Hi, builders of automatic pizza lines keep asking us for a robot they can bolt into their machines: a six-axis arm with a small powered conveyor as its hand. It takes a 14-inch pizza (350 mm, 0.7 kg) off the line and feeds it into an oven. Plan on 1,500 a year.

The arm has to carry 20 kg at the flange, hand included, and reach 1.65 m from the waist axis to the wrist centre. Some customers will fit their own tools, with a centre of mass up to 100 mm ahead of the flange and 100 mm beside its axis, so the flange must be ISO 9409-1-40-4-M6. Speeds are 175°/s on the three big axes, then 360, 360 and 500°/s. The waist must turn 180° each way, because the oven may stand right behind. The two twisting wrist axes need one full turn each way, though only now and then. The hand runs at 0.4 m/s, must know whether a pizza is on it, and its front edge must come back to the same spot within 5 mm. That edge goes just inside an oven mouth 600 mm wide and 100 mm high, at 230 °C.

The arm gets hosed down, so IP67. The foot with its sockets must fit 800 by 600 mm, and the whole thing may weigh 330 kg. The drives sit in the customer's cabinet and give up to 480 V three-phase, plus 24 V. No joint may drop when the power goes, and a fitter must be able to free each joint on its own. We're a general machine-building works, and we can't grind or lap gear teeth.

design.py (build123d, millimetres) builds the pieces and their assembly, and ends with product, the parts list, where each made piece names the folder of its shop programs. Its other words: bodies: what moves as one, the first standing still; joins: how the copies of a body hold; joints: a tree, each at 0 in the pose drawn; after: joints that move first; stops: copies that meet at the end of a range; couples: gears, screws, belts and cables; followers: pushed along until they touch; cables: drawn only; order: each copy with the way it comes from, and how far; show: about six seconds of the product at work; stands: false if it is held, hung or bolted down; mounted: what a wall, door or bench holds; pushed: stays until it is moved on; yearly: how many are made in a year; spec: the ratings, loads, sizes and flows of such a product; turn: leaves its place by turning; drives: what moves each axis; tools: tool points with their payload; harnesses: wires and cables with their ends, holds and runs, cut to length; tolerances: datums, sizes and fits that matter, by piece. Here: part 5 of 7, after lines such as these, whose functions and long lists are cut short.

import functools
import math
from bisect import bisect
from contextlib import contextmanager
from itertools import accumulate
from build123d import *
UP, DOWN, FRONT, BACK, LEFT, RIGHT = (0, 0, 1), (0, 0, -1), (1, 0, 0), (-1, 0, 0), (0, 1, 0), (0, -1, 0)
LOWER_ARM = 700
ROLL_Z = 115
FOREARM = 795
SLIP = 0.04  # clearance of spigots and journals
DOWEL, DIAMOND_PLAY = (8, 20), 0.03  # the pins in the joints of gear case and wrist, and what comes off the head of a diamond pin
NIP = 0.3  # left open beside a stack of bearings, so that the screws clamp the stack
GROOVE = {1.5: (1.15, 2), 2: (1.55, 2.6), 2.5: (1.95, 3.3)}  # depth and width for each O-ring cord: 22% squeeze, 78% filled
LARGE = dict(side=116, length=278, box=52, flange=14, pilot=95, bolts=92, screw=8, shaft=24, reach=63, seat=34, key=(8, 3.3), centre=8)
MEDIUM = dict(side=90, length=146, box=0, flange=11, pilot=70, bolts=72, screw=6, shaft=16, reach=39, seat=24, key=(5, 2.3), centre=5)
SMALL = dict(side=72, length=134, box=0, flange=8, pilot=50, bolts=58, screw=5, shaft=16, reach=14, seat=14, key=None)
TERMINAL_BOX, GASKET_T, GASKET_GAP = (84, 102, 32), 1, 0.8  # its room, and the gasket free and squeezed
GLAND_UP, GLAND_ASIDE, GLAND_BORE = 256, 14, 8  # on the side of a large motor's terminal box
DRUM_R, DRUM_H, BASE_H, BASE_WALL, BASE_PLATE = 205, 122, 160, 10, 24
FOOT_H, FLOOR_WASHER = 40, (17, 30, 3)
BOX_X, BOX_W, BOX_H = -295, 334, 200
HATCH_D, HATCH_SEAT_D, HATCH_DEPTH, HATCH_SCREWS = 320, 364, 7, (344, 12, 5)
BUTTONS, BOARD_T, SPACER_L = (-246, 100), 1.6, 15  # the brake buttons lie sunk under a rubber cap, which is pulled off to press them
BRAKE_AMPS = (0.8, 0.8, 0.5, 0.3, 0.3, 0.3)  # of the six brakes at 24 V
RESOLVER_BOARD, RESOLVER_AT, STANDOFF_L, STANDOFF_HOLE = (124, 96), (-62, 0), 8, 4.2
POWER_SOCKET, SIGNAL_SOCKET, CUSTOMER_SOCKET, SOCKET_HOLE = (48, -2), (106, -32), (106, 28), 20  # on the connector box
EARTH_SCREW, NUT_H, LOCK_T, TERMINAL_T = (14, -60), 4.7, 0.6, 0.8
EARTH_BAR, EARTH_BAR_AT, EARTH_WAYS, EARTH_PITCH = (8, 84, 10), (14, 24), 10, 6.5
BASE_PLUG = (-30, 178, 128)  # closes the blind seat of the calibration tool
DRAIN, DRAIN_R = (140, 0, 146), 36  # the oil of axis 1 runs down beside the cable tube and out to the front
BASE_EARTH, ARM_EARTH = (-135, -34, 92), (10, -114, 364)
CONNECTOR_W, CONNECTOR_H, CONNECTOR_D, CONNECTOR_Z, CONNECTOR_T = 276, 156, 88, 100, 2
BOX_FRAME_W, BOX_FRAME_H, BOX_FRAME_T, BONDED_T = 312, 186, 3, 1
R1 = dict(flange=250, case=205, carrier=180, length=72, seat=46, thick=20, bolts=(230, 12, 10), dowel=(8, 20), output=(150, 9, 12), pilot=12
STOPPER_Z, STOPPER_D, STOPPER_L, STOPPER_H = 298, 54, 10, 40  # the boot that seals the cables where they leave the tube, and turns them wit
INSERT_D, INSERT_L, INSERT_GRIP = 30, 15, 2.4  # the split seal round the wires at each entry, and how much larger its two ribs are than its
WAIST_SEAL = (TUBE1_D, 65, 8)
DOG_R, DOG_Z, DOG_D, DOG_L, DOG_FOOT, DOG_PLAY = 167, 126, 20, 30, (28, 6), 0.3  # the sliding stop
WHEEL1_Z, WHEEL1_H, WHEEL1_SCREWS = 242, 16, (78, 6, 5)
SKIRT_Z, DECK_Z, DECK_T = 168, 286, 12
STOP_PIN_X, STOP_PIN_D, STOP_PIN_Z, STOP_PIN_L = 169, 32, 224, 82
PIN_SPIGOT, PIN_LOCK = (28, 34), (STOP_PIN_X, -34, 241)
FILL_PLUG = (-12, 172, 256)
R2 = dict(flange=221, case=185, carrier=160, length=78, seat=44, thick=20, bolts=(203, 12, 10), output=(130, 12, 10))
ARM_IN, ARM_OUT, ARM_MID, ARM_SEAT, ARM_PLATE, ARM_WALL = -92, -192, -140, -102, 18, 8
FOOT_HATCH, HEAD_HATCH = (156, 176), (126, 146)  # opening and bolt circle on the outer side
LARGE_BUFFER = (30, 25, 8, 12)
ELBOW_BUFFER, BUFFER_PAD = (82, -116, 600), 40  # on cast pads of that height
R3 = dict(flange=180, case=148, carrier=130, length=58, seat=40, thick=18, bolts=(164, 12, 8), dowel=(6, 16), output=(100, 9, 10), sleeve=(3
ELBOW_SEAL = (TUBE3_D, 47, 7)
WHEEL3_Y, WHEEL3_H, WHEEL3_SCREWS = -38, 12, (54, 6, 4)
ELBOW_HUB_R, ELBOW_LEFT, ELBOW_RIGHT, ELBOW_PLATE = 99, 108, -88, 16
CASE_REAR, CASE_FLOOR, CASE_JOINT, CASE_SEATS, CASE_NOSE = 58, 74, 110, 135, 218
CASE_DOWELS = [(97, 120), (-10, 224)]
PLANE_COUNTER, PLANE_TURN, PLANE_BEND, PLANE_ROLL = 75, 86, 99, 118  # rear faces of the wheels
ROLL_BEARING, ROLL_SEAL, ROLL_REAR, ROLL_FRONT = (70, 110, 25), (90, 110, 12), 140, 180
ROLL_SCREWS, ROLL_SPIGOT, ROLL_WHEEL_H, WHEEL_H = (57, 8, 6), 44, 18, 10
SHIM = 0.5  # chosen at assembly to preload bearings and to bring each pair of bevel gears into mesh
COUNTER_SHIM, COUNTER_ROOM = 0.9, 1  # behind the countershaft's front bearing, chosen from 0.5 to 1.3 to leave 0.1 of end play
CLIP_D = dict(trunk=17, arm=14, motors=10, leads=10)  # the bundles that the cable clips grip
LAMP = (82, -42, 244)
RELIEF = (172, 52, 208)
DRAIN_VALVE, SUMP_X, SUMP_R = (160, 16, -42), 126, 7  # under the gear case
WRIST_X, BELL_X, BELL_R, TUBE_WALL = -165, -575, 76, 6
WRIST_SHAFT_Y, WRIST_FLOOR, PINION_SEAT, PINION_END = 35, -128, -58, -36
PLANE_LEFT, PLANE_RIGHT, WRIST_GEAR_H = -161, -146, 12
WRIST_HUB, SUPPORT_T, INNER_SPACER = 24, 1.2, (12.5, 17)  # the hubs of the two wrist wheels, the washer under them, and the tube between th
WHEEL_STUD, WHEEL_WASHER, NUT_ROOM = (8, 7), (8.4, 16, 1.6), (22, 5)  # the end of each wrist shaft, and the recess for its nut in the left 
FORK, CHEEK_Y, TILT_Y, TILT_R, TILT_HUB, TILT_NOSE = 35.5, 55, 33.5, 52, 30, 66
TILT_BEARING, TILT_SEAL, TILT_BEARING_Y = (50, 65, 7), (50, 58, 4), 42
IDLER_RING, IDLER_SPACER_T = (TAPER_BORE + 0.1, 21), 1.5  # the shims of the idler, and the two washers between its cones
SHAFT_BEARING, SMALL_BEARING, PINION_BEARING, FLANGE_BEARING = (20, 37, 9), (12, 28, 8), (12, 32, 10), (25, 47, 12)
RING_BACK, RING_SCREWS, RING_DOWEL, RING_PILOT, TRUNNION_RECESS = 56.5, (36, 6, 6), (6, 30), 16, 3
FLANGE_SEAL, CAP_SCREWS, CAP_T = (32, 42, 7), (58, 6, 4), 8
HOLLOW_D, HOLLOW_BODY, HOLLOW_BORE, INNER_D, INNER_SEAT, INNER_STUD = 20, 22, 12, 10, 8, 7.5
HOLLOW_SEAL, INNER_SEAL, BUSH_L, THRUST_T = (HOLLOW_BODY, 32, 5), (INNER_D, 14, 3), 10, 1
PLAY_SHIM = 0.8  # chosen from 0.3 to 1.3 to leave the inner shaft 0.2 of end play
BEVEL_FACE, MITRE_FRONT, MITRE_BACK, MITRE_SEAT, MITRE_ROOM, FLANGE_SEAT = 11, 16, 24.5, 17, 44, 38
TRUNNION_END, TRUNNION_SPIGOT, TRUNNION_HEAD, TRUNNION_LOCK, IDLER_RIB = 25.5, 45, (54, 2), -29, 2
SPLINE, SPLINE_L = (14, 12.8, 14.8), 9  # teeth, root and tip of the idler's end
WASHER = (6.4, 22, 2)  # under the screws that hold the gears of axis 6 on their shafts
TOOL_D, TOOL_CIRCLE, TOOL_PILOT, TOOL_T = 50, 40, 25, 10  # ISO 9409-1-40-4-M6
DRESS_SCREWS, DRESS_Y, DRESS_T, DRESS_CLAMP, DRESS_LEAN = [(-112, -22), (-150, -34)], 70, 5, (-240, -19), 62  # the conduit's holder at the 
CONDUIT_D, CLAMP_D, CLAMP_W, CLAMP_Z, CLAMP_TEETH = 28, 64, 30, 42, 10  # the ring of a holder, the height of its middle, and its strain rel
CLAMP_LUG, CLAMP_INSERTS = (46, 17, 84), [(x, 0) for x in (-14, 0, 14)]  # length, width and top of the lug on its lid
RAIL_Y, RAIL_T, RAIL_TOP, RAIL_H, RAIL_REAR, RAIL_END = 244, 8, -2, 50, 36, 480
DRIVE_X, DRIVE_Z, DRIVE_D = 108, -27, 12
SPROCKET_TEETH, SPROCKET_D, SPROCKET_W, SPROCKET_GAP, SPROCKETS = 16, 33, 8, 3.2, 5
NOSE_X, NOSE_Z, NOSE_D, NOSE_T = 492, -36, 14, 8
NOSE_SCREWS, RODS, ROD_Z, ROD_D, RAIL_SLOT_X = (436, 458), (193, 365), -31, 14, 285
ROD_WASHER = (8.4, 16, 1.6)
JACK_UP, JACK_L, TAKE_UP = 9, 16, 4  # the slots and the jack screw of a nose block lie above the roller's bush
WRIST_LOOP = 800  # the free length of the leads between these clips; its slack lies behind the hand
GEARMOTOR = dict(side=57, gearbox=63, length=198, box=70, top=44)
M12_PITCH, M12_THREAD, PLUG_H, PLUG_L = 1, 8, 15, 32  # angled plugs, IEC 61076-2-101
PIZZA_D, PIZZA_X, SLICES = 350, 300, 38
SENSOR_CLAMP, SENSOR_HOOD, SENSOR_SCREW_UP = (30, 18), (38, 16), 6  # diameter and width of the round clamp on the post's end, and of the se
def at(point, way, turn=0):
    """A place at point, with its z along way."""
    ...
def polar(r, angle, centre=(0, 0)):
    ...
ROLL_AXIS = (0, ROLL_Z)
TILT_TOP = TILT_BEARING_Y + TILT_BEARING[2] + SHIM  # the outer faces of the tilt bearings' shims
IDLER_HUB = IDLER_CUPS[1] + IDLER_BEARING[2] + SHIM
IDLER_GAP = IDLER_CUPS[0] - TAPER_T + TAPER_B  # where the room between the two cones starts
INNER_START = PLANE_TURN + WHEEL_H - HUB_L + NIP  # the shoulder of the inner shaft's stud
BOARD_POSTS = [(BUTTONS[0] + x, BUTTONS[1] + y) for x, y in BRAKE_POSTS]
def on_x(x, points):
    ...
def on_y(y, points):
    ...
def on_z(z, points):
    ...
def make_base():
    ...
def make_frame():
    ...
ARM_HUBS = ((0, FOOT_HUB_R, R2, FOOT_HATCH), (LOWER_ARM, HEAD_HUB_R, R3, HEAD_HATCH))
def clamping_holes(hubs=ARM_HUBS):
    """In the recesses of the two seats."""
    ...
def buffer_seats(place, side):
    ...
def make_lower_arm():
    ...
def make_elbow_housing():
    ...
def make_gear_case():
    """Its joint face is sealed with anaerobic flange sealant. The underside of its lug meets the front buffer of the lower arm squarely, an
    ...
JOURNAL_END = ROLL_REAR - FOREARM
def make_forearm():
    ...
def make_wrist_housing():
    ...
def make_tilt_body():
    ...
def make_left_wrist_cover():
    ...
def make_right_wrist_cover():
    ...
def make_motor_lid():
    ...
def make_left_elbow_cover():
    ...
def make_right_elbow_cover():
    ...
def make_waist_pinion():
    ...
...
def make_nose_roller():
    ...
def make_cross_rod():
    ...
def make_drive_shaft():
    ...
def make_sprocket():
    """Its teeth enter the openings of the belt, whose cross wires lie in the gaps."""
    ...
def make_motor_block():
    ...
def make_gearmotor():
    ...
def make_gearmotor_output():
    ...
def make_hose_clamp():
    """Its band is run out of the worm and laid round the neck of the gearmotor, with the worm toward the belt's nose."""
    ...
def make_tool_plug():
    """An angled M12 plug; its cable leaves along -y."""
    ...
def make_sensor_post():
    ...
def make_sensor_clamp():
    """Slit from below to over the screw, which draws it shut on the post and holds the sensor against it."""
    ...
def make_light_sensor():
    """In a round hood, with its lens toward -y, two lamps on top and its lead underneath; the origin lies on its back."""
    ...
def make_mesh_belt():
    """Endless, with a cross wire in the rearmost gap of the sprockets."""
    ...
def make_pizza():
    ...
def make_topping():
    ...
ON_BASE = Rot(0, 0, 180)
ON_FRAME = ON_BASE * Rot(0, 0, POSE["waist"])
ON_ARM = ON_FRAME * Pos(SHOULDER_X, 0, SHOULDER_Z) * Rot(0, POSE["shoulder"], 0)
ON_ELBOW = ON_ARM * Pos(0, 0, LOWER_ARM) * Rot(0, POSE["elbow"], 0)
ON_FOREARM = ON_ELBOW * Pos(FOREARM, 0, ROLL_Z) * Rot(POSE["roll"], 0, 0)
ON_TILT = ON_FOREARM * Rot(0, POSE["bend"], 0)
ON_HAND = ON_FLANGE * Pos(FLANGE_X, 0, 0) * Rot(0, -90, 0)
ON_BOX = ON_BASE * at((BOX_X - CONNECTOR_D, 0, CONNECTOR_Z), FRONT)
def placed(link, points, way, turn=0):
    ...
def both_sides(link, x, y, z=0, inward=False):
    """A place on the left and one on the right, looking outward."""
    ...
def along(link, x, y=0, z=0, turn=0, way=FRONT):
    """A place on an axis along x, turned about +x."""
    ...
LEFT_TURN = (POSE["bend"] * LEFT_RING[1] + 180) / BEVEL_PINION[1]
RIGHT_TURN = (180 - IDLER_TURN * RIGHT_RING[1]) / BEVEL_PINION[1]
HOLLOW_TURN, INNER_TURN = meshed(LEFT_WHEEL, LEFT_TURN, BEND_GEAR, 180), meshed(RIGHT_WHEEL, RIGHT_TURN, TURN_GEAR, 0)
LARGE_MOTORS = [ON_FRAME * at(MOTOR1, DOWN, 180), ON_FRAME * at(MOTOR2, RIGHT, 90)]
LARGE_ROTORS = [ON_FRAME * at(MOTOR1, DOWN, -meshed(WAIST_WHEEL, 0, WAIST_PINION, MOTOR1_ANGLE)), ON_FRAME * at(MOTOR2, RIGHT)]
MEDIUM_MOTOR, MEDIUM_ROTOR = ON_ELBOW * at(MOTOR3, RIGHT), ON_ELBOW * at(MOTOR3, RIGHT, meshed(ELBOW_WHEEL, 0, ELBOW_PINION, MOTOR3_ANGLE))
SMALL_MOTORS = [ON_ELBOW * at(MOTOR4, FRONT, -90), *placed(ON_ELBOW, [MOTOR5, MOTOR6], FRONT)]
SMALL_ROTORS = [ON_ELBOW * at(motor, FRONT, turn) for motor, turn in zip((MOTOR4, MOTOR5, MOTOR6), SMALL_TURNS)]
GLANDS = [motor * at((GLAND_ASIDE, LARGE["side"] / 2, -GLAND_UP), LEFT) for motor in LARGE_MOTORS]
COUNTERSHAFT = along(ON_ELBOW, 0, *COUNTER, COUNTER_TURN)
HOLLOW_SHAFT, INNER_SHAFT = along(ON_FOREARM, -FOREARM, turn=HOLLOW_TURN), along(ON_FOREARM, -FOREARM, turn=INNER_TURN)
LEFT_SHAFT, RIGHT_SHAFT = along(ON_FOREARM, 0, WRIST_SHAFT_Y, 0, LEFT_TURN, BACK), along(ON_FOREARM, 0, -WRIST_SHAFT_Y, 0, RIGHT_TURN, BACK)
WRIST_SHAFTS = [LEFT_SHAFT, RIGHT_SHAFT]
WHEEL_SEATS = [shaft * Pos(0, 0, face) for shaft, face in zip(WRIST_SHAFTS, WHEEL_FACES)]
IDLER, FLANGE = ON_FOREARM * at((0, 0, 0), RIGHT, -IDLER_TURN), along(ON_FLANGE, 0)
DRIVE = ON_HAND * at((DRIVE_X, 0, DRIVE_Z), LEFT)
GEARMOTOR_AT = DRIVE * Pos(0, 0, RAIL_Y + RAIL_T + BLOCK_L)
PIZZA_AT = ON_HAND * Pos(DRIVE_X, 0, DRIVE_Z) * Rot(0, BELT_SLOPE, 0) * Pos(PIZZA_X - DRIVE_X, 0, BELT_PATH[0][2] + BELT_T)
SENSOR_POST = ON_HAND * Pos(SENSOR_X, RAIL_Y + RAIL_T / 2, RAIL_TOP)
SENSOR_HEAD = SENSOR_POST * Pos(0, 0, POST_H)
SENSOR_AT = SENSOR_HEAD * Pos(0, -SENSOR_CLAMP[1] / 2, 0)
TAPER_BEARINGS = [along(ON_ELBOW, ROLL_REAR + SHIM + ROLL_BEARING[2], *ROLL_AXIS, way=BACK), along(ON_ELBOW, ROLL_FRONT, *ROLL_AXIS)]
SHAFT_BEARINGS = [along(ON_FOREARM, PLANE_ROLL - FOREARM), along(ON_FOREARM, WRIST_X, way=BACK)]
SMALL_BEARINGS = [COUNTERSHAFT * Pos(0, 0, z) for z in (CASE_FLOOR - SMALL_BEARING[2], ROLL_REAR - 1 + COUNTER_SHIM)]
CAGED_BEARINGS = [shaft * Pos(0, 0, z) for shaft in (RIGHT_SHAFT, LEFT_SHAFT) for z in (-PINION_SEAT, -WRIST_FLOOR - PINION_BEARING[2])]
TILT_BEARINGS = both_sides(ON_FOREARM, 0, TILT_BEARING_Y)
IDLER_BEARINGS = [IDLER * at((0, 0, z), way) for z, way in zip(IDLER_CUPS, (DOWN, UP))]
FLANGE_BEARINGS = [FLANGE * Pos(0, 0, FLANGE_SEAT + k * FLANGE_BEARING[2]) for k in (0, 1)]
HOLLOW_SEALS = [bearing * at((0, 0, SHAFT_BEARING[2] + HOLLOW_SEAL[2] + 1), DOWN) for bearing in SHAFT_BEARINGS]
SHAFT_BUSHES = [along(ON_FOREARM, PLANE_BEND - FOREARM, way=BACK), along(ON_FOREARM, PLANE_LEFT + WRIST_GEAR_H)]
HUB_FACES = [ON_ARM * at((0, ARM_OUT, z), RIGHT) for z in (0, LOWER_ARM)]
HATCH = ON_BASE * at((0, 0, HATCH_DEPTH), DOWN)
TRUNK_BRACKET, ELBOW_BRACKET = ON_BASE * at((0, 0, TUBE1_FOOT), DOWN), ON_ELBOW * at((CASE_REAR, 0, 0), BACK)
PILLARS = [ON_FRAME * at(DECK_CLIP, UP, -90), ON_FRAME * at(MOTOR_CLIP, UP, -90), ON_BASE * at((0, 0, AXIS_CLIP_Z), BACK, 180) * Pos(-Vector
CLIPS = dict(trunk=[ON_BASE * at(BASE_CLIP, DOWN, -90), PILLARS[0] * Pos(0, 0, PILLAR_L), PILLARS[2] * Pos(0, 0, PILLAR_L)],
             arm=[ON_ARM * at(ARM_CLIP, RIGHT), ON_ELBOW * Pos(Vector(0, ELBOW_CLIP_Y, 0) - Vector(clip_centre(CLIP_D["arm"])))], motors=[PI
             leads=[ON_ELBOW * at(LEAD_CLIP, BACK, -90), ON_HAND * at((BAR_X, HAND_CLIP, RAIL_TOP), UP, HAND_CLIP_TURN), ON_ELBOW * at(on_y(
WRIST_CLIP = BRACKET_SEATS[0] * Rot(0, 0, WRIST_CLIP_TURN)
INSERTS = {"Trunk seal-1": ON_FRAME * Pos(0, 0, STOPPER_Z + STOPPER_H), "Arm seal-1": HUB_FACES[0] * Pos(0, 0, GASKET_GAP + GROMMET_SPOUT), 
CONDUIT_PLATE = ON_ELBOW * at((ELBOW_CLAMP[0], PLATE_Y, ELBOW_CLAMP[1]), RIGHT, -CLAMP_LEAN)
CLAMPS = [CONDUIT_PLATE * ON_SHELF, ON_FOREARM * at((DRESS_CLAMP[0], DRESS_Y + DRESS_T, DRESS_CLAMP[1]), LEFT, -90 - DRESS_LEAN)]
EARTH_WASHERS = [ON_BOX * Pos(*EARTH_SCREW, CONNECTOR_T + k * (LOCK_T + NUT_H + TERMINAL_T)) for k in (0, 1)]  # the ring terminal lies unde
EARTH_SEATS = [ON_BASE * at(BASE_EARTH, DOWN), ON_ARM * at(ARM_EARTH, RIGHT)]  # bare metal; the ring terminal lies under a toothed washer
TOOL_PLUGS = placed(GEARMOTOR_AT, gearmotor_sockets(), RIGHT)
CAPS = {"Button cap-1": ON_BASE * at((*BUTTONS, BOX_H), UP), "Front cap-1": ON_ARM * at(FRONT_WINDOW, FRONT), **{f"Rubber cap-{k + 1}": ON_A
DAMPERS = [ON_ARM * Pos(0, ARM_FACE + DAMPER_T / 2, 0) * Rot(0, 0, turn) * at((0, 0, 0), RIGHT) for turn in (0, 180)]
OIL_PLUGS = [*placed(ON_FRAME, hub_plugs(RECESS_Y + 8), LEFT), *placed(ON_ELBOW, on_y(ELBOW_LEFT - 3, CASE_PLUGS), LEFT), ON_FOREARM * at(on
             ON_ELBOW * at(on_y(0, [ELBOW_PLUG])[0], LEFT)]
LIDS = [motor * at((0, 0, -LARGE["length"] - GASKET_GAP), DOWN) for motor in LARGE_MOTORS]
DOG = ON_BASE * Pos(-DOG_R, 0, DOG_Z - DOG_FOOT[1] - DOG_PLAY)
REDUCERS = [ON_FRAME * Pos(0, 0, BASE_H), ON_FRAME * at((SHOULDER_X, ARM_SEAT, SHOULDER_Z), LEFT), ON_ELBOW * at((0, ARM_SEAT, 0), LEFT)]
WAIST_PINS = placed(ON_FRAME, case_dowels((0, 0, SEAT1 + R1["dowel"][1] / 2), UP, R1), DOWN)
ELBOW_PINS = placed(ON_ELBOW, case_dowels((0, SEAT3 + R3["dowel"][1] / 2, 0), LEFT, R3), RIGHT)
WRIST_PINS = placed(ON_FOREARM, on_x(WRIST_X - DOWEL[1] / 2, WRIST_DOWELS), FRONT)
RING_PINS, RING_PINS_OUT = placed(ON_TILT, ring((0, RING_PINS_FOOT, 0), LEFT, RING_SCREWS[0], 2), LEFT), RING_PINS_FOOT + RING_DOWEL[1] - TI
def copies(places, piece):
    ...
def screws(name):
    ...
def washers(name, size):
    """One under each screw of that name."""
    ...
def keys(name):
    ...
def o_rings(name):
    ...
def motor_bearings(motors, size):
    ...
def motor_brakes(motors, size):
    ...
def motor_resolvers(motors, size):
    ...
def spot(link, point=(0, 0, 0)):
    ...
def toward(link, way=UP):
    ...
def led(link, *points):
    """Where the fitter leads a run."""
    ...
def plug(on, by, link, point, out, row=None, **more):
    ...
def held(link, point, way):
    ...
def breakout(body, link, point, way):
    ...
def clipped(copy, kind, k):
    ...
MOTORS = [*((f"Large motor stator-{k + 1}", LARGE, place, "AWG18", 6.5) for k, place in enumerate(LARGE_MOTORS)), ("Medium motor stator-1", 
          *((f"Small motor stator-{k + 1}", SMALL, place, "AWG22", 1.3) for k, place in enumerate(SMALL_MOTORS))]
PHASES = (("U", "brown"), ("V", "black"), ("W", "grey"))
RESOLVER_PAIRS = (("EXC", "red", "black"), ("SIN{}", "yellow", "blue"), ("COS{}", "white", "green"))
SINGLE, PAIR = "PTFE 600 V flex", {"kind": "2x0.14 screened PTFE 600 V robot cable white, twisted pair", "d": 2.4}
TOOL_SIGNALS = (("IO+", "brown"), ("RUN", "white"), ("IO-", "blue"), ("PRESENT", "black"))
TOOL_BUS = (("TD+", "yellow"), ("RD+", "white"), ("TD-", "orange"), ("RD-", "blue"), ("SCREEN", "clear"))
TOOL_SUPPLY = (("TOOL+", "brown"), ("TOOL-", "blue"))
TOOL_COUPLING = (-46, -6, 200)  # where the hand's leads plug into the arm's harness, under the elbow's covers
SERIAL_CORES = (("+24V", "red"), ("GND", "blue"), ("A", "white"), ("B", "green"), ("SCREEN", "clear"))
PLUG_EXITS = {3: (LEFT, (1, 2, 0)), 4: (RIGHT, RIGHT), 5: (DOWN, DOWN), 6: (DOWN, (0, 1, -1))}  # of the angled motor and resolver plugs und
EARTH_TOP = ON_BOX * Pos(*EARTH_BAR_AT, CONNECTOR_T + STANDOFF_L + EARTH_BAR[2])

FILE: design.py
ENDS = {
    "power": {**plug("Power socket-1", "ferrule", ON_BOX, (*POWER_SOCKET, 14), UP),
              "pins": {"PE": spot(ON_BOX, (POWER_SOCKET[0], POWER_SOCKET[1] + 30, 14)), **{str(k + 1): spot(ON_BOX, (POWER_SOCKET[0] + 6 * (k % 4 - 1.5), POWER_SOCKET[1] + 6 * (k // 4 - 3), 14)) for k in range(24)}}},
    "earth bar": {**plug("Earth bar-1", "ferrule", EARTH_TOP, (0, 0, 0), UP), "pins": {str(k + 1): spot(EARTH_TOP, way) for k, way in enumerate(earth_ways())}},
    "customer": {**plug("Round socket-2", "solder", ON_BOX, (*CUSTOMER_SOCKET, 16), UP), "pins": {str(k + 1): spot(ON_BOX, (*polar(6.5, 30 * k, CUSTOMER_SOCKET), 16)) for k in range(11)}},
    "earth": plug("Earth nut-1", "ring M5", ON_BOX, (*EARTH_SCREW, CONNECTOR_T + LOCK_T + NUT_H), LEFT, UP),
    "base earth": plug("Base-1", "ring M5", ON_BASE, BASE_EARTH, BACK, DOWN), "arm earth": plug("Lower arm-1", "ring M5", ON_ARM, ARM_EARTH, UP, RIGHT),
    **{f"brake{k}": {"board": "Brake board-1", "ref": f"J{k}", "out": toward(ON_BASE, RIGHT), "keyed": "by the number of the axes on the plug"} for k in (1, 2, 3)},
    "lamp": plug("Lamp foot-1", "spring", ON_ELBOW, (*polar(24, 50, LAMP), LAMP[2] + 5), (*polar(1, 50), 0), UP),
    "tool": {"by": "M17 12", "body": "elbow", "mates": "Dress pack.arm", "at": spot(ON_ELBOW, TOOL_COUPLING), "out": toward(ON_ELBOW, BACK)},
}
WIRES = [
    *([net, f"power.{19 + k}", f"brake1.{k + 1}", f"AWG20 {colour} {SINGLE}", sum(BRAKE_AMPS) / (1 + k // 2)] for k, (net, colour) in enumerate((("SERVICE", "red"), ("RELEASE", "orange"), ("GND", "blue"), ("GND", "blue")))),
    *([net, f"power.{23 + k}", f"lamp.{k + 1}", f"AWG24 black {SINGLE}", 0.05] for k, net in enumerate(("LAMP+", "LAMP-"))),
    ["PE", "power.PE", "earth bar.10", f"AWG14 green-yellow {SINGLE}"],
    *(["PE", f"earth bar.{7 + k}", f"{end}.1", f"AWG16 green-yellow {SINGLE}"] for k, end in enumerate(("earth", "base earth", "arm earth"))),
    *([net, f"customer.{k}", f"tool.{k}", f"AWG24 {colour} {SINGLE}", 0.1] for k, (net, colour) in enumerate(TOOL_SIGNALS, 1)),
    *([net, f"customer.{k}", f"tool.{k}", f"AWG18 {colour} {SINGLE}", 3] for k, (net, colour) in enumerate(TOOL_SUPPLY, 10)),
]
CABLES = [{**PAIR, "from": "customer", "to": "tool", "cores": [[TOOL_BUS[n][0], str(n + 5), str(n + 5), TOOL_BUS[n][1], 0.02] for n in (k, k + 2, 4)]} for k in (0, 1)]
for k, (stator, size, place, gauge, amps) in enumerate(MOTORS):
    axis, (mouths, out), brake = k + 1, motor_sockets(size), f"brake{2 + k // 3}"
    for name, by, mouth, side in zip(("motor", "resolver"), ("Mini-Fit 2x3", "JST PH 7") if size is LARGE else ("M12 power 6", "M12 8"), mouths, PLUG_EXITS.get(axis, (None, None))):
        angled = {"exit": toward(ON_ELBOW, side)} if side else {}
        ENDS[f"{name}{axis}"] = plug(stator, by, place, mouth, out, FRONT, keyed="by the number of the axis on the plug", fitted_in_place=size is LARGE, **angled)
    ENDS[f"input{axis}"] = {"board": "Resolver board-1", "ref": f"J{axis}", "keyed": "by the number of the axis on the plug"}
    WIRES += [[f"{net}{axis}", f"power.{3 * k + n}", f"motor{axis}.{n}", f"{gauge} {colour} {SINGLE}", amps] for n, (net, colour) in enumerate(PHASES, 1)]
    WIRES += [["PE", f"earth bar.{axis}", f"motor{axis}.4", f"{gauge} green-yellow {SINGLE}"]]
    WIRES += [[f"BRAKE{axis}", f"{brake}.{k % 3 + 1}", f"motor{axis}.5", f"AWG22 red {SINGLE}", BRAKE_AMPS[k]], ["GND", f"{brake}.{k % 3 + 4}", f"motor{axis}.6", f"AWG22 blue {SINGLE}", BRAKE_AMPS[k]]]
    for n, (net, plus, minus) in enumerate(RESOLVER_PAIRS):  # at each plug the three screens end in one solder sleeve, whose pigtail is listed with the first pair
        cores = [(f"{net}_P", 2 * n + 1, plus), (f"{net}_N", 2 * n + 2, minus)] + [("SCREEN", 7, "clear")] * (n == 0)
        CABLES += [{**PAIR, "from": f"input{axis}", "to": f"resolver{axis}", "cores": [[name.format(axis), str(pin), str(pin), colour, 0.03] for name, pin, colour in cores]}]

HOLDS = {
    "base clip": clipped("Trunk clip-1", "trunk", 0), "deck clip": clipped("Trunk clip-2", "trunk", 1), "motor clip": clipped("Motor clip-1", "motors", 0),
    "axis clip": clipped("Trunk clip-3", "trunk", 2), "arm clip": clipped("Arm clip-1", "arm", 0), "elbow clip": clipped("Arm clip-2", "arm", 1),
    **{name: {"by": copy, "after": copy, **held(place, (0, 0, -INSERT_L / 2), UP)} for name, (copy, place) in zip(("stopper", "grommet", "tube"), INSERTS.items())},
    **{f"gland{k + 1}": {"by": f"Gland-{k + 1}", **held(gland, (0, 0, 8), UP)} for k, gland in enumerate(GLANDS)},
    **{f"box{k + 1}": breakout("frame", motor, (GLAND_ASIDE, 40, -GLAND_UP), LEFT) for k, motor in enumerate(LARGE_MOTORS)},
    "base": breakout("base", ON_BASE, (-205, 2, 66), FRONT), "brakes": breakout("base", ON_BASE, (-244, -30, 160), (0, 1, 1)), "inputs": breakout("base", ON_BASE, (-290, -62, 118), FRONT), "sockets": breakout("base", ON_BASE, (-275, 48, 90), FRONT),
    "deck": breakout("frame", ON_FRAME, (-172, -42, 326), FRONT), "motors": breakout("frame", ON_FRAME, (-72, 161, 319), FRONT),
    "elbow": breakout("elbow", ON_ELBOW, (-20, 146, 24), (-8, 2, 6)), "rear": breakout("elbow", ON_ELBOW, (-110, 80, 88), (0, -3, 5)),
    "hood": breakout("elbow", ON_ELBOW, (-110, 36, 110), (0, -10, 1)),
    "case": {"by": "tape", "on": "Gear case-1", **held(ON_ELBOW, (128, 62, -26), FRONT)}, "cheek": {"by": "tape", "on": "Gear case-1", **held(ON_ELBOW, (178, 97, ROLL_Z), UP)},
    "valve": {"tie": "Relief valve-1", **held(ON_ELBOW, (RELIEF[0] + 11, RELIEF[1], RELIEF[2] + 30), UP)},
}
RUNS = [
    # in the base, with loops that let the connector box be drawn off and laid down
    ["power", 95, "sockets"], ["customer", 125, "sockets"], ["earth", 125, *led(ON_BOX, (14, -28, 36)), "sockets"], ["earth bar", 105, "sockets"],
    {"via": ["sockets", 280, *led(ON_BASE, (-246, 92, 80), (-222, 118, 56), (-240, 84, 32), (-252, 30, 44)), "base"], "cover": "ties"}, ["base", 66, "base clip"], ["base", 80, "base earth"],
    {"via": ["inputs", 300, *led(ON_BASE, (-240, -92, 106), (-222, -120, 72), (-240, -90, 40), (-250, -30, 50)), "base"], "cover": "ties"}, *([f"input{k}", length, "inputs"] for k, length in enumerate((95, 85, 80, 80, 85, 95), 1)),
    ["brakes", 130, *led(ON_BASE, (-246, -34, 110)), "base"], *([f"brake{k}", 70, "brakes"] for k in (1, 2, 3)),
    # up through axis 1, where the wires lie loose and greased: 180 degrees each way over 243 mm; then round the deck to motors 1 and 2
    {"via": ["base clip", 200, *led(ON_BASE, (-92, 0, 44), (-48, 0, 22), (-12, 0, 36)), "axis clip"], "cover": "grey sleeve"}, ["axis clip", 263, "stopper"],
    {"via": ["stopper", 225, *led(ON_FRAME, (-14, -4, 372), (-48, -24, 386), (-82, -42, 358), (-108, -46, 332)), "deck clip", 26, "deck"], "cover": "grey sleeve"},
    {"via": ["deck", 315, *led(ON_FRAME, (-222, 0, 322), (-218, 100, 320), (-165, 156, 319)), "motor clip", 32, "motors"], "cover": "white sleeve"},
    {"via": ["motors", 390, *led(ON_FRAME, (-28, 166, 345), (-45, 176, 396), (-108, 195, 432), (-132, 204, 500), (-126, 180, 550)), "gland1", 26, "box1"], "cover": "white sleeve"},
    {"via": ["motors", 275, *led(ON_FRAME, (-34, 190, 335), (-16, 238, 390), (20, 264, 448)), "gland2", 26, "box2"], "cover": "white sleeve"},
    *([f"box{k}", length, f"{name}{k}"] for k in (1, 2) for name, length in (("motor", 55), ("resolver", 66))),
    # a loop to the hub of axis 2, and up the lower arm; the grommet and the elbow clip are closed with axes 2 and 3 in the middle of their ranges
    {"via": ["deck", 620, *led(ON_FRAME, (-222, -75, 322), (-195, -160, 312), (-90, -262, 334), (30, -318, 392), (122, -288, 434)), "grommet"], "cover": "sleeve"},
    {"via": ["grommet", 390, *led(ON_ARM, (0, -152, 40), (0, -136, 150)), "arm clip", 415, *led(ON_ARM, (0, -150, 560), (0, -172, 650), (0, -156, 692)), "tube"], "cover": "sleeve"},
    # through axis 3, loose and greased again: 128 degrees each way over 200 mm
    ["tube", 224, "elbow clip"],
    ["arm clip", 105, *led(ON_ARM, (24, -130, 400)), "arm earth"],

    # under the elbow's covers
    ["elbow clip", 60, "elbow", 165, *led(ON_ELBOW, (-46, 150, 38), (-76, 143, 40), (-108, 102, 56)), "rear", 52, "hood", 125, *led(ON_ELBOW, (-114, 8, 140), (-124, -2, 176)), "tool"],
    ["elbow", 80, "motor3"], ["elbow", 48, "resolver3"], ["hood", 96, *led(ON_ELBOW, (-110, 14, 88)), "motor4"], ["hood", 132, *led(ON_ELBOW, (-106, 4, 90), (-105, 8, 58)), "resolver4"],
    ["rear", 80, "motor5"], ["rear", 69, "resolver5"], ["hood", 96, *led(ON_ELBOW, (-108, -20, 116)), "motor6"], ["hood", 65, "resolver6"],
    {"via": ["elbow", 230, *led(ON_ELBOW, (-16, 162, 4), (14, 142, -22), (52, 100, -36), (100, 66, -28)), "case", 185, *led(ON_ELBOW, (164, 78, -20), (182, 94, 24)), "cheek",
             142, *led(ON_ELBOW, (182, 92, 170), (184, 68, 208)), "valve", 135, *led(ON_ELBOW, (172, 36, 256), (130, 4, 252)), "lamp"], "cover": "sleeve"},
]
# The hand's leads are a harness of their own, which is changed with the hand. The conduit hangs from behind the forearm; the slack that axis 4 winds up lies in one coil on the right
# The loop between the wrist's clip and the hand's winds round the wrist's housing with axis 6, and stays slack at both ends of its range; the two clips lead it away from the belt.
# Beyond 80 degrees of axis 5 this hand meets the forearm, and the controller keeps it from there.
DRESS_PACK = {
    "ends": {
        "arm": {"by": "M17 12", "body": "elbow", "mates": "Main.tool", "at": spot(ON_ELBOW, TOOL_COUPLING), "out": toward(ON_ELBOW, FRONT)},
        **{name: plug("Gearmotor-1", f"M12 {4 + (name == 'bus')}", place, (0, -PLUG_L, PLUG_H), RIGHT, drawn=copy, keyed=f"code {code}")
           for name, code, copy, place in zip(("signal", "bus", "supply"), "ADT", ("Signal plug-1", "Signal plug-2", "Supply plug-1"), TOOL_PLUGS)},
        "sensor": plug("Light sensor-1", "lead", SENSOR_AT, (0, -SENSOR_HOOD[1] / 2, -SENSOR_HOOD[0] / 2 - 5), DOWN, FRONT),
    },
    "holds": {
        "clip": clipped("Lead clip-1", "leads", 0), "plate clip": clipped("Lead clip-3", "leads", 2),
        **{f"clamp{k + 1}": {"by": f"Conduit clamp-{k + 1}", **held(clamp, (0, 0, CLAMP_Z), LEFT)} for k, clamp in enumerate(CLAMPS)},
        "wrist clip": {"by": "Lead clip-4", **held(WRIST_CLIP, clip_centre(CLIP_D["leads"]), LEFT)}, "hand clip": clipped("Lead clip-2", "leads", 1), "plugs": breakout("hand", ON_HAND, (84, 350, 56), (1, 3, 0.2)),
    },
    "runs": [
        ["arm", 66, "clip"], {"via": ["clip", 165, *led(ON_ELBOW, (56, -80, 210), (100, -94, 216), (142, -97, 212)), "plate clip", 140, *led(ON_ELBOW, (170, -120, 144), (186, -150, 122)), "clamp1"], "cover": "sleeve"},
        {"via": ["clamp1", 1200, *led(ON_FOREARM, (-474, -200, -64), (-397, -260, -112), (-405, -350, -170), (-505, -378, -195), (-580, -300, -150), (-566, -190, -101), (-503, -85, -94), (-421, 8, -106), (-326, 84, -92)),
                 "clamp2"], "cover": "conduit 21"},
        ["clamp2", 165, *led(ON_FOREARM, (-185, 108, 30), (-140, 90, 16)), "wrist clip"],
        ["wrist clip", WRIST_LOOP, *led(ON_HAND, (-60, 106, 108), (-150, 110, 60), (-240, 60, 60), (-250, -50, 60), (-160, -105, 45), (-80, -40, 20), (-17, 50, 4)), "hand clip"],
        ["hand clip", 250, *led(ON_HAND, (72, 180, 10), (68, 244, 18), (70, 305, 44)), "plugs"],
        ["plugs", 102, "signal", 270, *led(ON_HAND, (130, 380, 44), (142, 330, 14), (156, 262, 10)), "sensor"], ["plugs", 94, "bus"], ["plugs", 126, "supply"],
    ],
    "cables": [
        {"kind": "4x0.25 robot cable yellow", "d": 4.6, "from": "arm", "to": "signal", "cores": [[net, str(k), str(k), colour, 0.1] for k, (net, colour) in enumerate(TOOL_SIGNALS, 1)]},
        {"kind": "4x0.14 screened robot cable green", "d": 4.6, "from": "arm", "to": "bus", "cores": [[net, str(k + 4), str(k), colour, 0.02] for k, (net, colour) in enumerate(TOOL_BUS, 1)]},
        {"kind": "2x0.75 robot cable black", "d": 5.2, "from": "arm", "to": "supply", "cores": [[net, str(k + 10), str(2 * k + 1), colour, 3] for k, (net, colour) in enumerate(TOOL_SUPPLY)]},
        {"kind": "3x0.14 sensor cable yellow", "d": 3, "from": "signal", "to": "sensor", "cores": [["IO+", "1", "1", "brown", 0.03], ["IO-", "3", "2", "blue", 0.03], ["PRESENT", "4", "3", "black", 0.01]]},
    ],
}
SERIAL_LINE = {
    "ends": {"socket": {**plug("Round socket-1", "solder", ON_BOX, (*SIGNAL_SOCKET, 16), UP), "pins": {str(k + 1): spot(ON_BOX, (*polar(4, 72 * k, SIGNAL_SOCKET), 16)) for k in range(5)}}, "board": {"board": "Resolver board-1", "ref": "J7"}},
    "runs": [["socket", 200, *led(ON_BOX, (90, -48, 58), (40, -56, 68), (-8, -46, 54)), "board"]],
    "cables": [{"kind": "4x0.25 screened cable, twisted pairs", "d": 4.6, "from": "socket", "to": "board", "cores": [[net, str(n), str(n), colour, 0.2] for n, (net, colour) in enumerate(SERIAL_CORES, 1)]}],
}


if __name__ == "__main__":
    assembly = Compound(children=[
        ON_BASE * make_base(),  # Base-1
        HATCH * Pos(0, 0, GASKET_GAP) * make_base_plate(),  # Base plate-1
        HATCH * make_gasket(holed(base_plate_outline(), ([(0, 0)], HATCH_D + 4))),  # Base gasket-1
        ON_BASE * at(DRAIN, FRONT) * make_set_screw(14, 10),  # Drain plug-1
        ON_BASE * at(BASE_PLUG, UP) * make_oil_plug(),  # Seat plug-1
        ON_BASE * Pos(0, 0, BASE_H - BASE_PLATE) * make_waist_cable_tube(),  # Waist cable tube-1
        TRUNK_BRACKET * make_trunk_bracket(),  # Trunk bracket-1
        DOG * make_stop_dog(),  # Stop dog-1
        ON_BASE * Pos(0, 0, DOG_Z) * make_stop_keeper(),  # Stop keeper-1
        ON_BOX * make_connector_box(),  # Connector box-1
        *copies([ON_BOX * at((u, 0, 0), FRONT) for u in (-CONNECTOR_W / 2, CONNECTOR_W / 2 - CONNECTOR_T)], make_box_side()),  # Box side
        ON_BOX * Pos(0, 0, CONNECTOR_D - BOX_FRAME_T) * make_box_frame(),  # Box frame-1
        ON_BOX * Pos(0, 0, CONNECTOR_D) * make_box_gasket(),  # Box gasket-1
        ON_BOX * at((*EARTH_SCREW, 0), DOWN) * make_washer(5.3, 10, BONDED_T),  # Bonded seal-1
        ON_BOX * at((*POWER_SOCKET, 0), DOWN) * make_power_socket(),  # Power socket-1
        *copies(placed(ON_BOX, on_z(0, [SIGNAL_SOCKET, CUSTOMER_SOCKET]), DOWN), make_round_socket()),  # Round socket
        *copies(placed(ON_BOX, on_z(CONNECTOR_T, [SIGNAL_SOCKET, CUSTOMER_SOCKET]), UP), make_nut(SOCKET_HOLE, 24, 4)),  # Socket nut
        *copies(EARTH_WASHERS + [seat * Pos(0, 0, TERMINAL_T) for seat in EARTH_SEATS], make_washer(5.3, 10, LOCK_T)),  # Toothed washer
        *copies([washer * Pos(0, 0, LOCK_T) for washer in EARTH_WASHERS], make_nut(5, 8, NUT_H)),  # Earth nut
        *copies(placed(ON_BOX, on_z(0, resolver_posts() + earth_posts()), UP), make_standoff()),  # Standoff
        ON_BOX * Pos(*EARTH_BAR_AT, CONNECTOR_T + STANDOFF_L) * make_earth_bar(),  # Earth bar-1
        ON_BOX * Pos(*RESOLVER_AT, CONNECTOR_T + STANDOFF_L) * make_resolver_board(),  # Resolver board-1
        *copies(placed(ON_BASE, on_z(BOX_H - BASE_WALL, BOARD_POSTS), DOWN), make_board_spacer()),  # Board spacer
        ON_BASE * Pos(*BUTTONS, BOX_H - BASE_WALL - SPACER_L - BOARD_T) * make_brake_board(),  # Brake board-1
        ON_BASE * Pos(0, 0, BASE_H) * make_reducer_carrier(R1),  # Waist reducer carrier-1
        REDUCERS[0] * make_reducer_case(R1),  # Waist reducer case-1
        REDUCERS[0] * make_reducer_sleeve(R1, WHEEL1_Z - BASE_H, WHEEL1_SCREWS),  # Waist reducer input-1
        ON_FRAME * Pos(0, 0, WHEEL1_Z) * make_waist_wheel(),  # Waist wheel-1
        LARGE_ROTORS[0] * Pos(0, 0, LARGE["reach"] - LARGE["seat"]) * make_waist_pinion(),  # Waist pinion-1
        ON_FRAME * make_frame(),  # Frame-1
        ON_FRAME * at((0, 0, DECK_Z - 3), DOWN) * make_shaft_seal(WAIST_SEAL),  # Waist seal-1
        ON_FRAME * at((STOP_PIN_X, 0, STOP_PIN_Z), DOWN) * make_waist_stop_pin(),  # Waist stop pin-1
        ON_FRAME * at((PIN_LOCK[0], (SLIP - PIN_SPIGOT[0]) / 2 - 16, PIN_LOCK[2]), RIGHT) * make_set_screw(8, 16),  # Pin lock screw-1
        ON_FRAME * Pos(0, 0, STOPPER_Z) * make_stopper(),  # Stopper-1
        INSERTS["Trunk seal-1"] * make_seal_insert("trunk"),  # Trunk seal-1
        *copies([INSERTS["Arm seal-1"], INSERTS["Arm seal-2"]], make_seal_insert("arm")),  # Arm seal
        ON_FRAME * at(FILL_PLUG, LEFT) * make_oil_plug(),  # Filler plug-1
        *copies(LARGE_MOTORS, make_motor_stator(LARGE)),  # Large motor stator
        *copies(LARGE_ROTORS, make_motor_rotor(LARGE)),  # Large motor rotor
        *motor_bearings(LARGE_MOTORS, LARGE),  # Large motor bearing
        *motor_brakes(LARGE_MOTORS, LARGE),  # Large motor brake
        *motor_resolvers(LARGE_MOTORS, LARGE),  # Large motor resolver
        *copies(LIDS, make_motor_lid()),  # Motor lid
        *copies([lid * Pos(0, 0, -GASKET_GAP) for lid in LIDS], make_lid_gasket()),  # Lid gasket
        *copies(GLANDS, make_gland()),  # Gland
        REDUCERS[1] * make_reducer_case(R2),  # Shoulder reducer case-1
        REDUCERS[1] * make_reducer_input_gear(),  # Shoulder reducer input-1
        ON_ARM * at((0, ARM_SEAT, 0), LEFT) * make_reducer_carrier(R2),  # Shoulder reducer carrier-1
        ON_ARM * make_lower_arm(),  # Lower arm-1
        *copies(DAMPERS, make_damper()),  # Damper
        *copies([ON_ARM * at(buffer_seats(ELBOW_BUFFER, way[0])[0], way) for way in (FRONT, BACK)], make_buffer(*LARGE_BUFFER)),  # Large buffer
        *copies(placed(ON_ARM, clamping_holes(ARM_HUBS[1:]), LEFT), make_set_screw(8, 8)),  # Hole plug
        HUB_FACES[0] * make_hub_gasket(FOOT_HATCH),  # Shoulder hub gasket-1
        HUB_FACES[0] * Pos(0, 0, GASKET_GAP) * make_shoulder_hub_cover(),  # Shoulder hub cover-1
        HUB_FACES[0] * Pos(0, 0, GASKET_GAP) * make_grommet(),  # Grommet-1
        HUB_FACES[1] * make_hub_gasket(HEAD_HATCH),  # Elbow hub gasket-1
        HUB_FACES[1] * Pos(0, 0, GASKET_GAP) * make_elbow_hub_cover(),  # Elbow hub cover-1
        ON_ARM * at((0, ARM_SEAT - ARM_PLATE, LOWER_ARM), LEFT) * make_elbow_cable_tube(),  # Elbow cable tube-1
        ON_ARM * at((0, ARM_SEAT, LOWER_ARM), LEFT) * make_reducer_carrier(R3),  # Elbow reducer carrier-1
        REDUCERS[2] * make_reducer_case(R3),  # Elbow reducer case-1
        REDUCERS[2] * make_reducer_sleeve(R3, WHEEL3_Y - ARM_SEAT, WHEEL3_SCREWS),  # Elbow reducer input-1
        ON_ELBOW * at((0, WHEEL3_Y, 0), LEFT) * make_elbow_wheel(),  # Elbow wheel-1
        MEDIUM_ROTOR * Pos(0, 0, MEDIUM["reach"] - MEDIUM["seat"]) * make_elbow_pinion(),  # Elbow pinion-1
        ON_ELBOW * make_elbow_housing(),  # Elbow housing-1
        ON_ELBOW * at((0, 9 - ELBOW_PLATE, 0), RIGHT) * make_shaft_seal(ELBOW_SEAL),  # Elbow seal-1
        ELBOW_BRACKET * make_elbow_bracket(),  # Elbow bracket-1
        WAIST_PINS[0] * make_dowel(*R1["dowel"]),  # Waist dowel-1
        WAIST_PINS[1] * make_diamond_pin(*R1["dowel"], R1["dowel"][1] / 2),  # Waist diamond pin-1
        ELBOW_PINS[0] * make_dowel(*R3["dowel"]),  # Elbow dowel-1
        ELBOW_PINS[1] * make_diamond_pin(*R3["dowel"], R3["dowel"][1] / 2),  # Elbow diamond pin-1
        MEDIUM_MOTOR * make_motor_stator(MEDIUM),  # Medium motor stator-1
        MEDIUM_ROTOR * make_motor_rotor(MEDIUM),  # Medium motor rotor-1
        *motor_bearings([MEDIUM_MOTOR], MEDIUM),  # Medium motor bearing
        *motor_brakes([MEDIUM_MOTOR], MEDIUM),  # Medium motor brake
        *motor_resolvers([MEDIUM_MOTOR], MEDIUM),  # Medium motor resolver
        *copies(SMALL_MOTORS, make_motor_stator(SMALL)),  # Small motor stator
        *copies(SMALL_ROTORS, make_motor_rotor(SMALL)),  # Small motor rotor
        *motor_bearings(SMALL_MOTORS, SMALL),  # Small motor bearing
        *motor_brakes(SMALL_MOTORS, SMALL),  # Small motor brake
        *motor_resolvers(SMALL_MOTORS, SMALL),  # Small motor resolver
        *copies([rotor * Pos(0, 0, SMALL["reach"]) for rotor in SMALL_ROTORS[::2]], make_short_pinion()),  # Short pinion
        SMALL_ROTORS[1] * Pos(0, 0, SMALL["reach"]) * make_long_pinion(),  # Long pinion-1
        ON_ELBOW * make_left_elbow_cover(),  # Left elbow cover-1
        ON_ELBOW * make_right_elbow_cover(),  # Right elbow cover-1
        ON_ELBOW * make_gear_case(),  # Gear case-1
        *copies([*placed(ON_ELBOW, on_x(CASE_JOINT - 10, CASE_DOWELS), FRONT), WRIST_PINS[0]], make_dowel(*DOWEL)),  # Dowel
        WRIST_PINS[1] * Rot(0, 0, 90) * make_diamond_pin(*DOWEL, DOWEL[1] / 2),  # Wrist diamond pin-1
        ON_ELBOW * Pos(*LAMP) * make_lamp_foot(),  # Lamp foot-1
        ON_ELBOW * Pos(*LAMP) * make_lamp_dome(),  # Lamp dome-1
        ON_ELBOW * Pos(*RELIEF) * make_relief_valve(),  # Relief valve-1
        ON_ELBOW * Pos(*RELIEF) * make_valve_cap(),  # Valve cap-1
        ON_ELBOW * at(DRAIN_VALVE, LEFT) * make_drain_valve(),  # Drain valve-1
        ON_ELBOW * at(DRAIN_VALVE, LEFT) * make_drain_cap(),  # Drain cap-1
        COUNTERSHAFT * Pos(0, 0, ROLL_REAR - 1) * make_washer(SMALL_BEARING[0] + 0.1, 16, COUNTER_SHIM),  # Countershaft shim-1
        COUNTERSHAFT * make_countershaft(),  # Countershaft-1
        COUNTERSHAFT * Pos(0, 0, PLANE_COUNTER) * make_counter_wheel(),  # Counter wheel-1
        *copies(TAPER_BEARINGS, make_taper_cup(ROLL_BEARING)),  # Roll bearing cup
        *copies(TAPER_BEARINGS, make_taper_cone(ROLL_BEARING)),  # Roll bearing cone
        along(ON_ELBOW, CASE_NOSE, *ROLL_AXIS, way=BACK) * make_shaft_seal(ROLL_SEAL),  # Roll seal-1
        along(ON_FOREARM, JOURNAL_END) * make_washer(ROLL_BEARING[0] + 0.1, 90, SHIM),  # Preload shim-1
        ON_FOREARM * at((WRIST_X + GROOVE[2][0] / 2, 0, 0), BACK) * make_wrist_o_ring(),  # Wrist O-ring-1
        ON_FOREARM * make_forearm(),  # Forearm-1
        along(ON_FOREARM, PLANE_ROLL - FOREARM) * make_roll_wheel(),  # Roll wheel-1
        *copies(SHAFT_BEARINGS, make_outer_ring(SHAFT_BEARING)),  # Shaft bearing outer ring
        *copies(SHAFT_BEARINGS, make_inner_ring(SHAFT_BEARING)),  # Shaft bearing inner ring
        HOLLOW_SHAFT * make_hollow_shaft(),  # Hollow shaft-1
        HOLLOW_SHAFT * Pos(0, 0, PLANE_BEND) * make_bend_wheel(),  # Bend wheel-1
        along(ON_FOREARM, PLANE_LEFT + WRIST_GEAR_H, turn=HOLLOW_TURN, way=BACK) * make_bend_gear(),  # Bend gear-1
        *copies(HOLLOW_SEALS, make_shaft_seal(HOLLOW_SEAL)),  # Hollow shaft seal
        *copies([bush * Pos(0, 0, -BUSH_L - INNER_SEAL[2]) for bush in SHAFT_BUSHES], make_shaft_seal(INNER_SEAL)),  # Inner shaft seal
        *copies(SHAFT_BUSHES, make_bush(INNER_D, BUSH_L, 18, (INNER_SEAL[1] - INNER_D) / 2)),  # Shaft bush
        INNER_SHAFT * Pos(0, 0, PLANE_TURN + WHEEL_H) * make_washer(INNER_D + 0.1, 16, PLAY_SHIM),  # End play shim-1
        INNER_SHAFT * Pos(0, 0, PLANE_TURN + WHEEL_H + PLAY_SHIM) * make_washer(INNER_D + 0.1, 18, THRUST_T),  # Thrust washer-1
        INNER_SHAFT * Pos(0, 0, INNER_START) * make_inner_shaft(),  # Inner shaft-1
        INNER_SHAFT * at((0, 0, INNER_START - NIP), DOWN) * make_washer(6.4, 12, 1.6),  # Shaft washer-1
        INNER_SHAFT * at((0, 0, INNER_START - NIP - 1.6), DOWN) * make_nut(6, 10, 5.2),  # Shaft nut-1
        along(ON_FOREARM, PLANE_TURN + WHEEL_H - FOREARM, turn=INNER_TURN, way=BACK) * make_turn_wheel(),  # Turn wheel-1
        along(ON_FOREARM, PLANE_RIGHT + WRIST_GEAR_H, turn=INNER_TURN, way=BACK) * make_turn_gear(),  # Turn gear-1
        ON_FOREARM * make_wrist_housing(),  # Wrist housing-1
        LEFT_SHAFT * make_left_bevel_pinion(),  # Left bevel pinion-1
        RIGHT_SHAFT * make_right_bevel_pinion(),  # Right bevel pinion-1
        along(ON_FOREARM, PLANE_LEFT, WRIST_SHAFT_Y, turn=LEFT_TURN) * make_left_wheel(),  # Left wheel-1
        along(ON_FOREARM, PLANE_RIGHT, -WRIST_SHAFT_Y, turn=RIGHT_TURN) * make_right_wheel(),  # Right wheel-1
        *copies(SMALL_BEARINGS, make_outer_ring(SMALL_BEARING)),  # Small bearing outer ring
        *copies(SMALL_BEARINGS, make_inner_ring(SMALL_BEARING)),  # Small bearing inner ring
        *copies(CAGED_BEARINGS, make_outer_ring(PINION_BEARING, 5)),  # Pinion bearing outer ring
        *copies(CAGED_BEARINGS, make_ball_cage(PINION_BEARING)),  # Pinion bearing cage
        *copies(CAGED_BEARINGS, make_inner_ring(PINION_BEARING, 5)),  # Pinion bearing inner ring
        *copies([shaft * Pos(0, 0, PINION_BEARING[2] - PINION_SEAT) for shaft in WRIST_SHAFTS], make_bearing_spacer()),  # Bearing spacer
        *copies([shaft * Pos(0, 0, PINION_BEARING[2] - PINION_SEAT) for shaft in WRIST_SHAFTS], make_inner_spacer()),  # Inner spacer
        *copies([shaft * Pos(0, 0, z - SHIM) for z in (-PINION_SEAT, -WRIST_FLOOR - PINION_BEARING[2]) for shaft in WRIST_SHAFTS], make_washer(PINION_BEARING[0] + 0.1, 18, SHIM)),  # Pinion shim
        *copies([shaft * Pos(0, 0, -WRIST_FLOOR) for shaft in WRIST_SHAFTS], make_washer(PINION_BEARING[0] + 0.1, 18, SUPPORT_T)),  # Support washer
        *copies(WHEEL_SEATS, make_washer(*WHEEL_WASHER)),  # Wheel washer
        *copies([seat * Pos(0, 0, WHEEL_WASHER[2]) for seat in WHEEL_SEATS], make_nut(WHEEL_STUD[0], 13, 4)),  # Wheel nut
        along(ON_FOREARM, WRIST_FLOOR, way=BACK) * make_retaining_plate(),  # Retaining plate-1
        *copies(TILT_BEARINGS, make_outer_ring(TILT_BEARING)),  # Tilt bearing outer ring
        *copies(TILT_BEARINGS, make_inner_ring(TILT_BEARING)),  # Tilt bearing inner ring
        *copies(both_sides(ON_FOREARM, 0, TILT_BEARING_Y - TILT_SEAL[2] - 1), make_shaft_seal(TILT_SEAL)),  # Tilt seal
        *copies(both_sides(ON_TILT, 0, TILT_TOP - SHIM), make_washer(TILT_BEARING[0] + 0.1, TRUNNION_HEAD[0], SHIM)),  # Tilt shim
        ON_FOREARM * at((0, CHEEK_Y, 0), LEFT) * make_left_wrist_cover(),  # Left wrist cover-1
        ON_FOREARM * at((0, -CHEEK_Y, 0), RIGHT) * make_right_wrist_cover(),  # Right wrist cover-1
        ON_TILT * make_tilt_body(),  # Tilt body-1
        ON_TILT * at((0, 0, 0), LEFT) * make_left_trunnion(),  # Left trunnion-1
        ON_TILT * at((0, 0, 0), RIGHT) * make_right_trunnion(),  # Right trunnion-1
        ON_TILT * Pos(0, TRUNNION_LOCK, TRUNNION_SPIGOT / 2 + 6) * make_set_screw(4, 6),  # Trunnion lock screw-1
        ON_TILT * at((0, WRIST_SHAFT_Y, 0), LEFT) * make_left_ring_gear(),  # Left ring gear-1
        *copies(RING_PINS, make_diamond_pin(*RING_DOWEL, RING_PINS_OUT)),  # Ring gear diamond pin

        IDLER * Pos(0, 0, WRIST_SHAFT_Y) * make_right_ring_gear(),  # Right ring gear-1
        IDLER * make_idler_shaft(),  # Idler shaft-1
        FLANGE * make_mitre_gear(),  # Mitre gear-1
        *copies(IDLER_BEARINGS, make_taper_outer_ring()),  # Idler bearing cup
        *copies(IDLER_BEARINGS, make_taper_inner_ring()),  # Idler bearing cone
        *copies([IDLER * Pos(0, 0, z) for z in (MITRE_BACK, IDLER_HUB - SHIM, IDLER_GAP + IDLER_SPACER_T)], make_washer(*IDLER_RING, SHIM)),  # Idler shim
        *copies([IDLER * Pos(0, 0, IDLER_GAP + k * (IDLER_SPACER_T + SHIM)) for k in (0, 1)], make_washer(*IDLER_RING, IDLER_SPACER_T)),  # Idler spacer
        *copies(FLANGE_BEARINGS, make_outer_ring(FLANGE_BEARING)),  # Flange bearing outer ring
        *copies(FLANGE_BEARINGS, make_inner_ring(FLANGE_BEARING)),  # Flange bearing inner ring
        along(ON_TILT, TILT_NOSE + NIP) * make_nose_cap(),  # Nose cap-1
        along(ON_TILT, TILT_NOSE + NIP + CAP_T, way=BACK) * make_shaft_seal(FLANGE_SEAL),  # Flange seal-1
        FLANGE * make_tool_flange(),  # Tool flange-1
        FLANGE * Pos(0, 0, FLANGE_SEAT - SHIM) * make_washer(MITRE_SEAT + 0.1, 30, SHIM),  # Mitre shim-1
        *copies([FLANGE * at((0, 0, MITRE_FRONT), DOWN), IDLER * Pos(0, 0, IDLER_HUB + SPLINE_L)], make_washer(*WASHER)),  # Mitre washer
        *keys("Key"),  # Key
        *keys("Large key"),  # Large key
        *keys("Low key"),  # Low key
        *keys("Small key"),  # Small key
        *keys("Short key"),  # Short key
        ON_HAND * Pos(0, TOOL_CIRCLE / 2, -6) * make_dowel(6, 12),  # Tool dowel-1
        ON_HAND * Pos(0, 0, 2) * make_adapter_plate(),  # Adapter plate-1
        ON_HAND * Pos(BAR_X, 0, RAIL_TOP) * make_cross_bar(),  # Cross bar-1
        *copies(placed(ON_HAND, [(0, RAIL_Y + RAIL_T, 0), (0, -RAIL_Y, 0)], RIGHT), make_rail()),  # Rail
        *copies(placed(ON_HAND, [(x, 0, ROD_Z) for x in RODS], LEFT), make_cross_rod()),  # Cross rod
        *copies(placed(ON_HAND, [(NOSE_X, y, NOSE_Z) for y in (RAIL_Y + RAIL_T + NOSE_T, -RAIL_Y - RAIL_T)], RIGHT), make_nose_block()),  # Nose block
        *copies(both_sides(ON_HAND, NOSE_X, RAIL_Y + RAIL_T, NOSE_Z, inward=True), make_bush(8, NOSE_T + 1, 15)),  # Nose bush
        *copies(placed(ON_HAND, [(NOSE_SCREWS[1] + 3 + JACK_L, side * (RAIL_Y + RAIL_T + NOSE_T / 2), NOSE_Z + JACK_UP) for side in (1, -1)], FRONT), make_set_screw(4, JACK_L)),  # Jack screw
        ON_HAND * at((NOSE_X, 0, NOSE_Z), LEFT) * make_nose_roller(),  # Nose roller-1
        *copies(both_sides(ON_HAND, DRIVE_X, RAIL_Y, DRIVE_Z, inward=True), make_bush(DRIVE_D, 9, 20)),  # Drive bush
        DRIVE * make_drive_shaft(),  # Drive shaft-1
        *copies([DRIVE * Pos(0, 0, y) for y in SPROCKET_PLACES], make_sprocket()),  # Sprocket
        *copies(placed(DRIVE, [(DRIVE_D / 2 + 6, 0, y + SPROCKET_W / 2 + 4.5) for y in SPROCKET_PLACES], FRONT), make_set_screw(4, 5)),  # Set screw
        ON_HAND * make_mesh_belt(),  # Mesh belt-1
        DRIVE * Pos(0, 0, RAIL_Y + RAIL_T) * make_motor_block(),  # Motor block-1
        GEARMOTOR_AT * make_gearmotor(),  # Gearmotor-1
        GEARMOTOR_AT * make_gearmotor_output(),  # Gearmotor output-1
        GEARMOTOR_AT * Pos(0, 0, GEARMOTOR["gearbox"] - 11.5) * make_hose_clamp(),  # Hose clamp-1
        *copies(TOOL_PLUGS[:2], make_tool_plug()),  # Signal plug
        TOOL_PLUGS[2] * make_tool_plug(),  # Supply plug-1
        SENSOR_AT * make_light_sensor(),  # Light sensor-1
        SENSOR_POST * make_sensor_post(),  # Sensor post-1
        SENSOR_HEAD * make_sensor_clamp(),  # Sensor clamp-1
        PIZZA_AT * make_pizza(),  # Pizza-1
        *copies([PIZZA_AT * Pos(*polar(22 * math.sqrt(k + 0.7), 137.5 * k)) for k in range(SLICES)], make_topping()),  # Topping
        CONDUIT_PLATE * make_conduit_plate(),  # Conduit plate-1
        ON_FOREARM * at((0, DRESS_Y + DRESS_T, 0), RIGHT) * make_dress_bracket(),  # Dress bracket-1
        *copies(placed(ON_FOREARM, on_y(DRESS_Y, DRESS_SCREWS), RIGHT), make_washer(6.4, 12, 10)),  # Bracket spacer
        *copies(CLAMPS, make_conduit_clamp()),  # Conduit clamp
        *copies([clamp * Pos(*p, CLAMP_LUG[2] - 8) for clamp in CLAMPS for p in CLAMP_INSERTS], make_clamp_insert()),  # Clamp insert
        *copies(PILLARS, make_pillar()),  # Pillar
        *copies(CLIPS["trunk"], make_p_clip(CLIP_D["trunk"])),  # Trunk clip
        *copies(CLIPS["arm"], make_p_clip(CLIP_D["arm"])),  # Arm clip
        *copies(CLIPS["motors"], make_p_clip(CLIP_D["motors"])),  # Motor clip
        *copies([*CLIPS["leads"], WRIST_CLIP], make_p_clip(CLIP_D["leads"])),  # Lead clip
        CAPS["Button cap-1"] * make_button_cap(),  # Button cap-1
        CAPS["Front cap-1"] * make_front_cap(),  # Front cap-1
        *copies([CAPS["Rubber cap-1"], CAPS["Rubber cap-2"]], make_rubber_cap()),  # Rubber cap
        *copies(OIL_PLUGS, make_oil_plug()),  # Oil plug
        *o_rings("Large motor O-ring"),  # Large motor O-ring
        *o_rings("Medium motor O-ring"),  # Medium motor O-ring
        *o_rings("Small motor O-ring"),  # Small motor O-ring
        *o_rings("Waist case O-ring"),  # Waist case O-ring
        *o_rings("Shoulder case O-ring"),  # Shoulder case O-ring
        *o_rings("Elbow case O-ring"),  # Elbow case O-ring
        *o_rings("Waist carrier O-ring"),  # Waist carrier O-ring
        *o_rings("Elbow carrier O-ring"),  # Elbow carrier O-ring
        *o_rings("Cable tube O-ring"),  # Cable tube O-ring
        *o_rings("Left cover O-ring"),  # Left cover O-ring
        *o_rings("Right cover O-ring"),  # Right cover O-ring
        *o_rings("Nose cap O-ring"),  # Nose cap O-ring
        *o_rings("Roll wheel O-ring"),  # Roll wheel O-ring
        *screws("Base plate screw"),  # Base plate screw
        *screws("Floor bolt"),  # Floor bolt
        *washers("Floor bolt", FLOOR_WASHER),  # Floor washer
        *screws("Cable tube screw"),  # Cable tube screw
        *screws("Connector box screw"),  # Connector box screw
        *screws("Earth screw"),  # Earth screw
        *screws("Bonding screw"),  # Bonding screw
        *screws("Socket screw"),  # Socket screw
        *screws("Resolver board screw"),  # Resolver board screw
        *screws("Earth bar screw"),  # Earth bar screw
        *screws("Brake board screw"),  # Brake board screw
        *screws("Spacer screw"),  # Spacer screw
        *screws("Keeper screw"),  # Keeper screw
        *screws("Waist carrier screw"),  # Waist carrier screw
        *screws("Waist case screw"),  # Waist case screw
        *screws("Waist wheel screw"),  # Waist wheel screw
        *screws("Waist motor screw"),  # Waist motor screw
        *screws("Shoulder motor screw"),  # Shoulder motor screw
        *screws("Lid screw"),  # Lid screw
        *screws("Shoulder case screw"),  # Shoulder case screw
        *screws("Shoulder carrier screw"),  # Shoulder carrier screw
        *screws("Elbow carrier screw"),  # Elbow carrier screw
        *screws("Damper screw"),  # Damper screw
        *screws("Hub cover screw"),  # Hub cover screw
        *screws("Elbow case screw"),  # Elbow case screw
        *screws("Elbow wheel screw"),  # Elbow wheel screw
        *screws("Elbow motor screw"),  # Elbow motor screw
        *screws("Wrist motor screw"),  # Wrist motor screw
        *screws("Gear case screw"),  # Gear case screw
        *screws("Elbow bracket screw"),  # Elbow bracket screw
        *screws("Hood screw"),  # Hood screw
        *screws("Ear screw"),  # Ear screw
        *screws("Apron screw"),  # Apron screw
        *screws("Conduit plate screw"),  # Conduit plate screw
        *screws("Elbow clamp screw"),  # Elbow clamp screw
        *screws("Roll wheel screw"),  # Roll wheel screw
        *screws("Wrist screw"),  # Wrist screw
        *screws("Retaining screw"),  # Retaining screw
        *screws("Left cover screw"),  # Left cover screw
        *screws("Right cover screw"),  # Right cover screw
        *screws("Dress bracket screw"),  # Dress bracket screw
        *screws("Wrist clamp screw"),  # Wrist clamp screw
        *screws("Ring gear screw"),  # Ring gear screw
        *screws("Nose cap screw"),  # Nose cap screw
        *screws("Mitre screw"),  # Mitre screw
        *screws("Idler screw"),  # Idler screw
        *screws("Flange screw"),  # Flange screw
        *screws("Adapter screw"),  # Adapter screw
        *screws("Bar screw"),  # Bar screw
        *screws("Rod bolt"),  # Rod bolt
        *washers("Rod bolt", ROD_WASHER),  # Rod washer
        *screws("Nose screw"),  # Nose screw
        *screws("Sensor screw"),  # Sensor screw
        *screws("Gearmotor screw"),  # Gearmotor screw
        *screws("Clip screw"),  # Clip screw
    ])


# ================================================================ product
def each(name, *numbers):
    return [f"{name}-{k}" for k in numbers]


def one(*names):
    return [f"{name}-1" for name in names]


def locating(name):
    return one(f"{name} dowel", f"{name} diamond pin")


def made(material, finish, **more):
    return dict(material=material, finish=finish, **more)
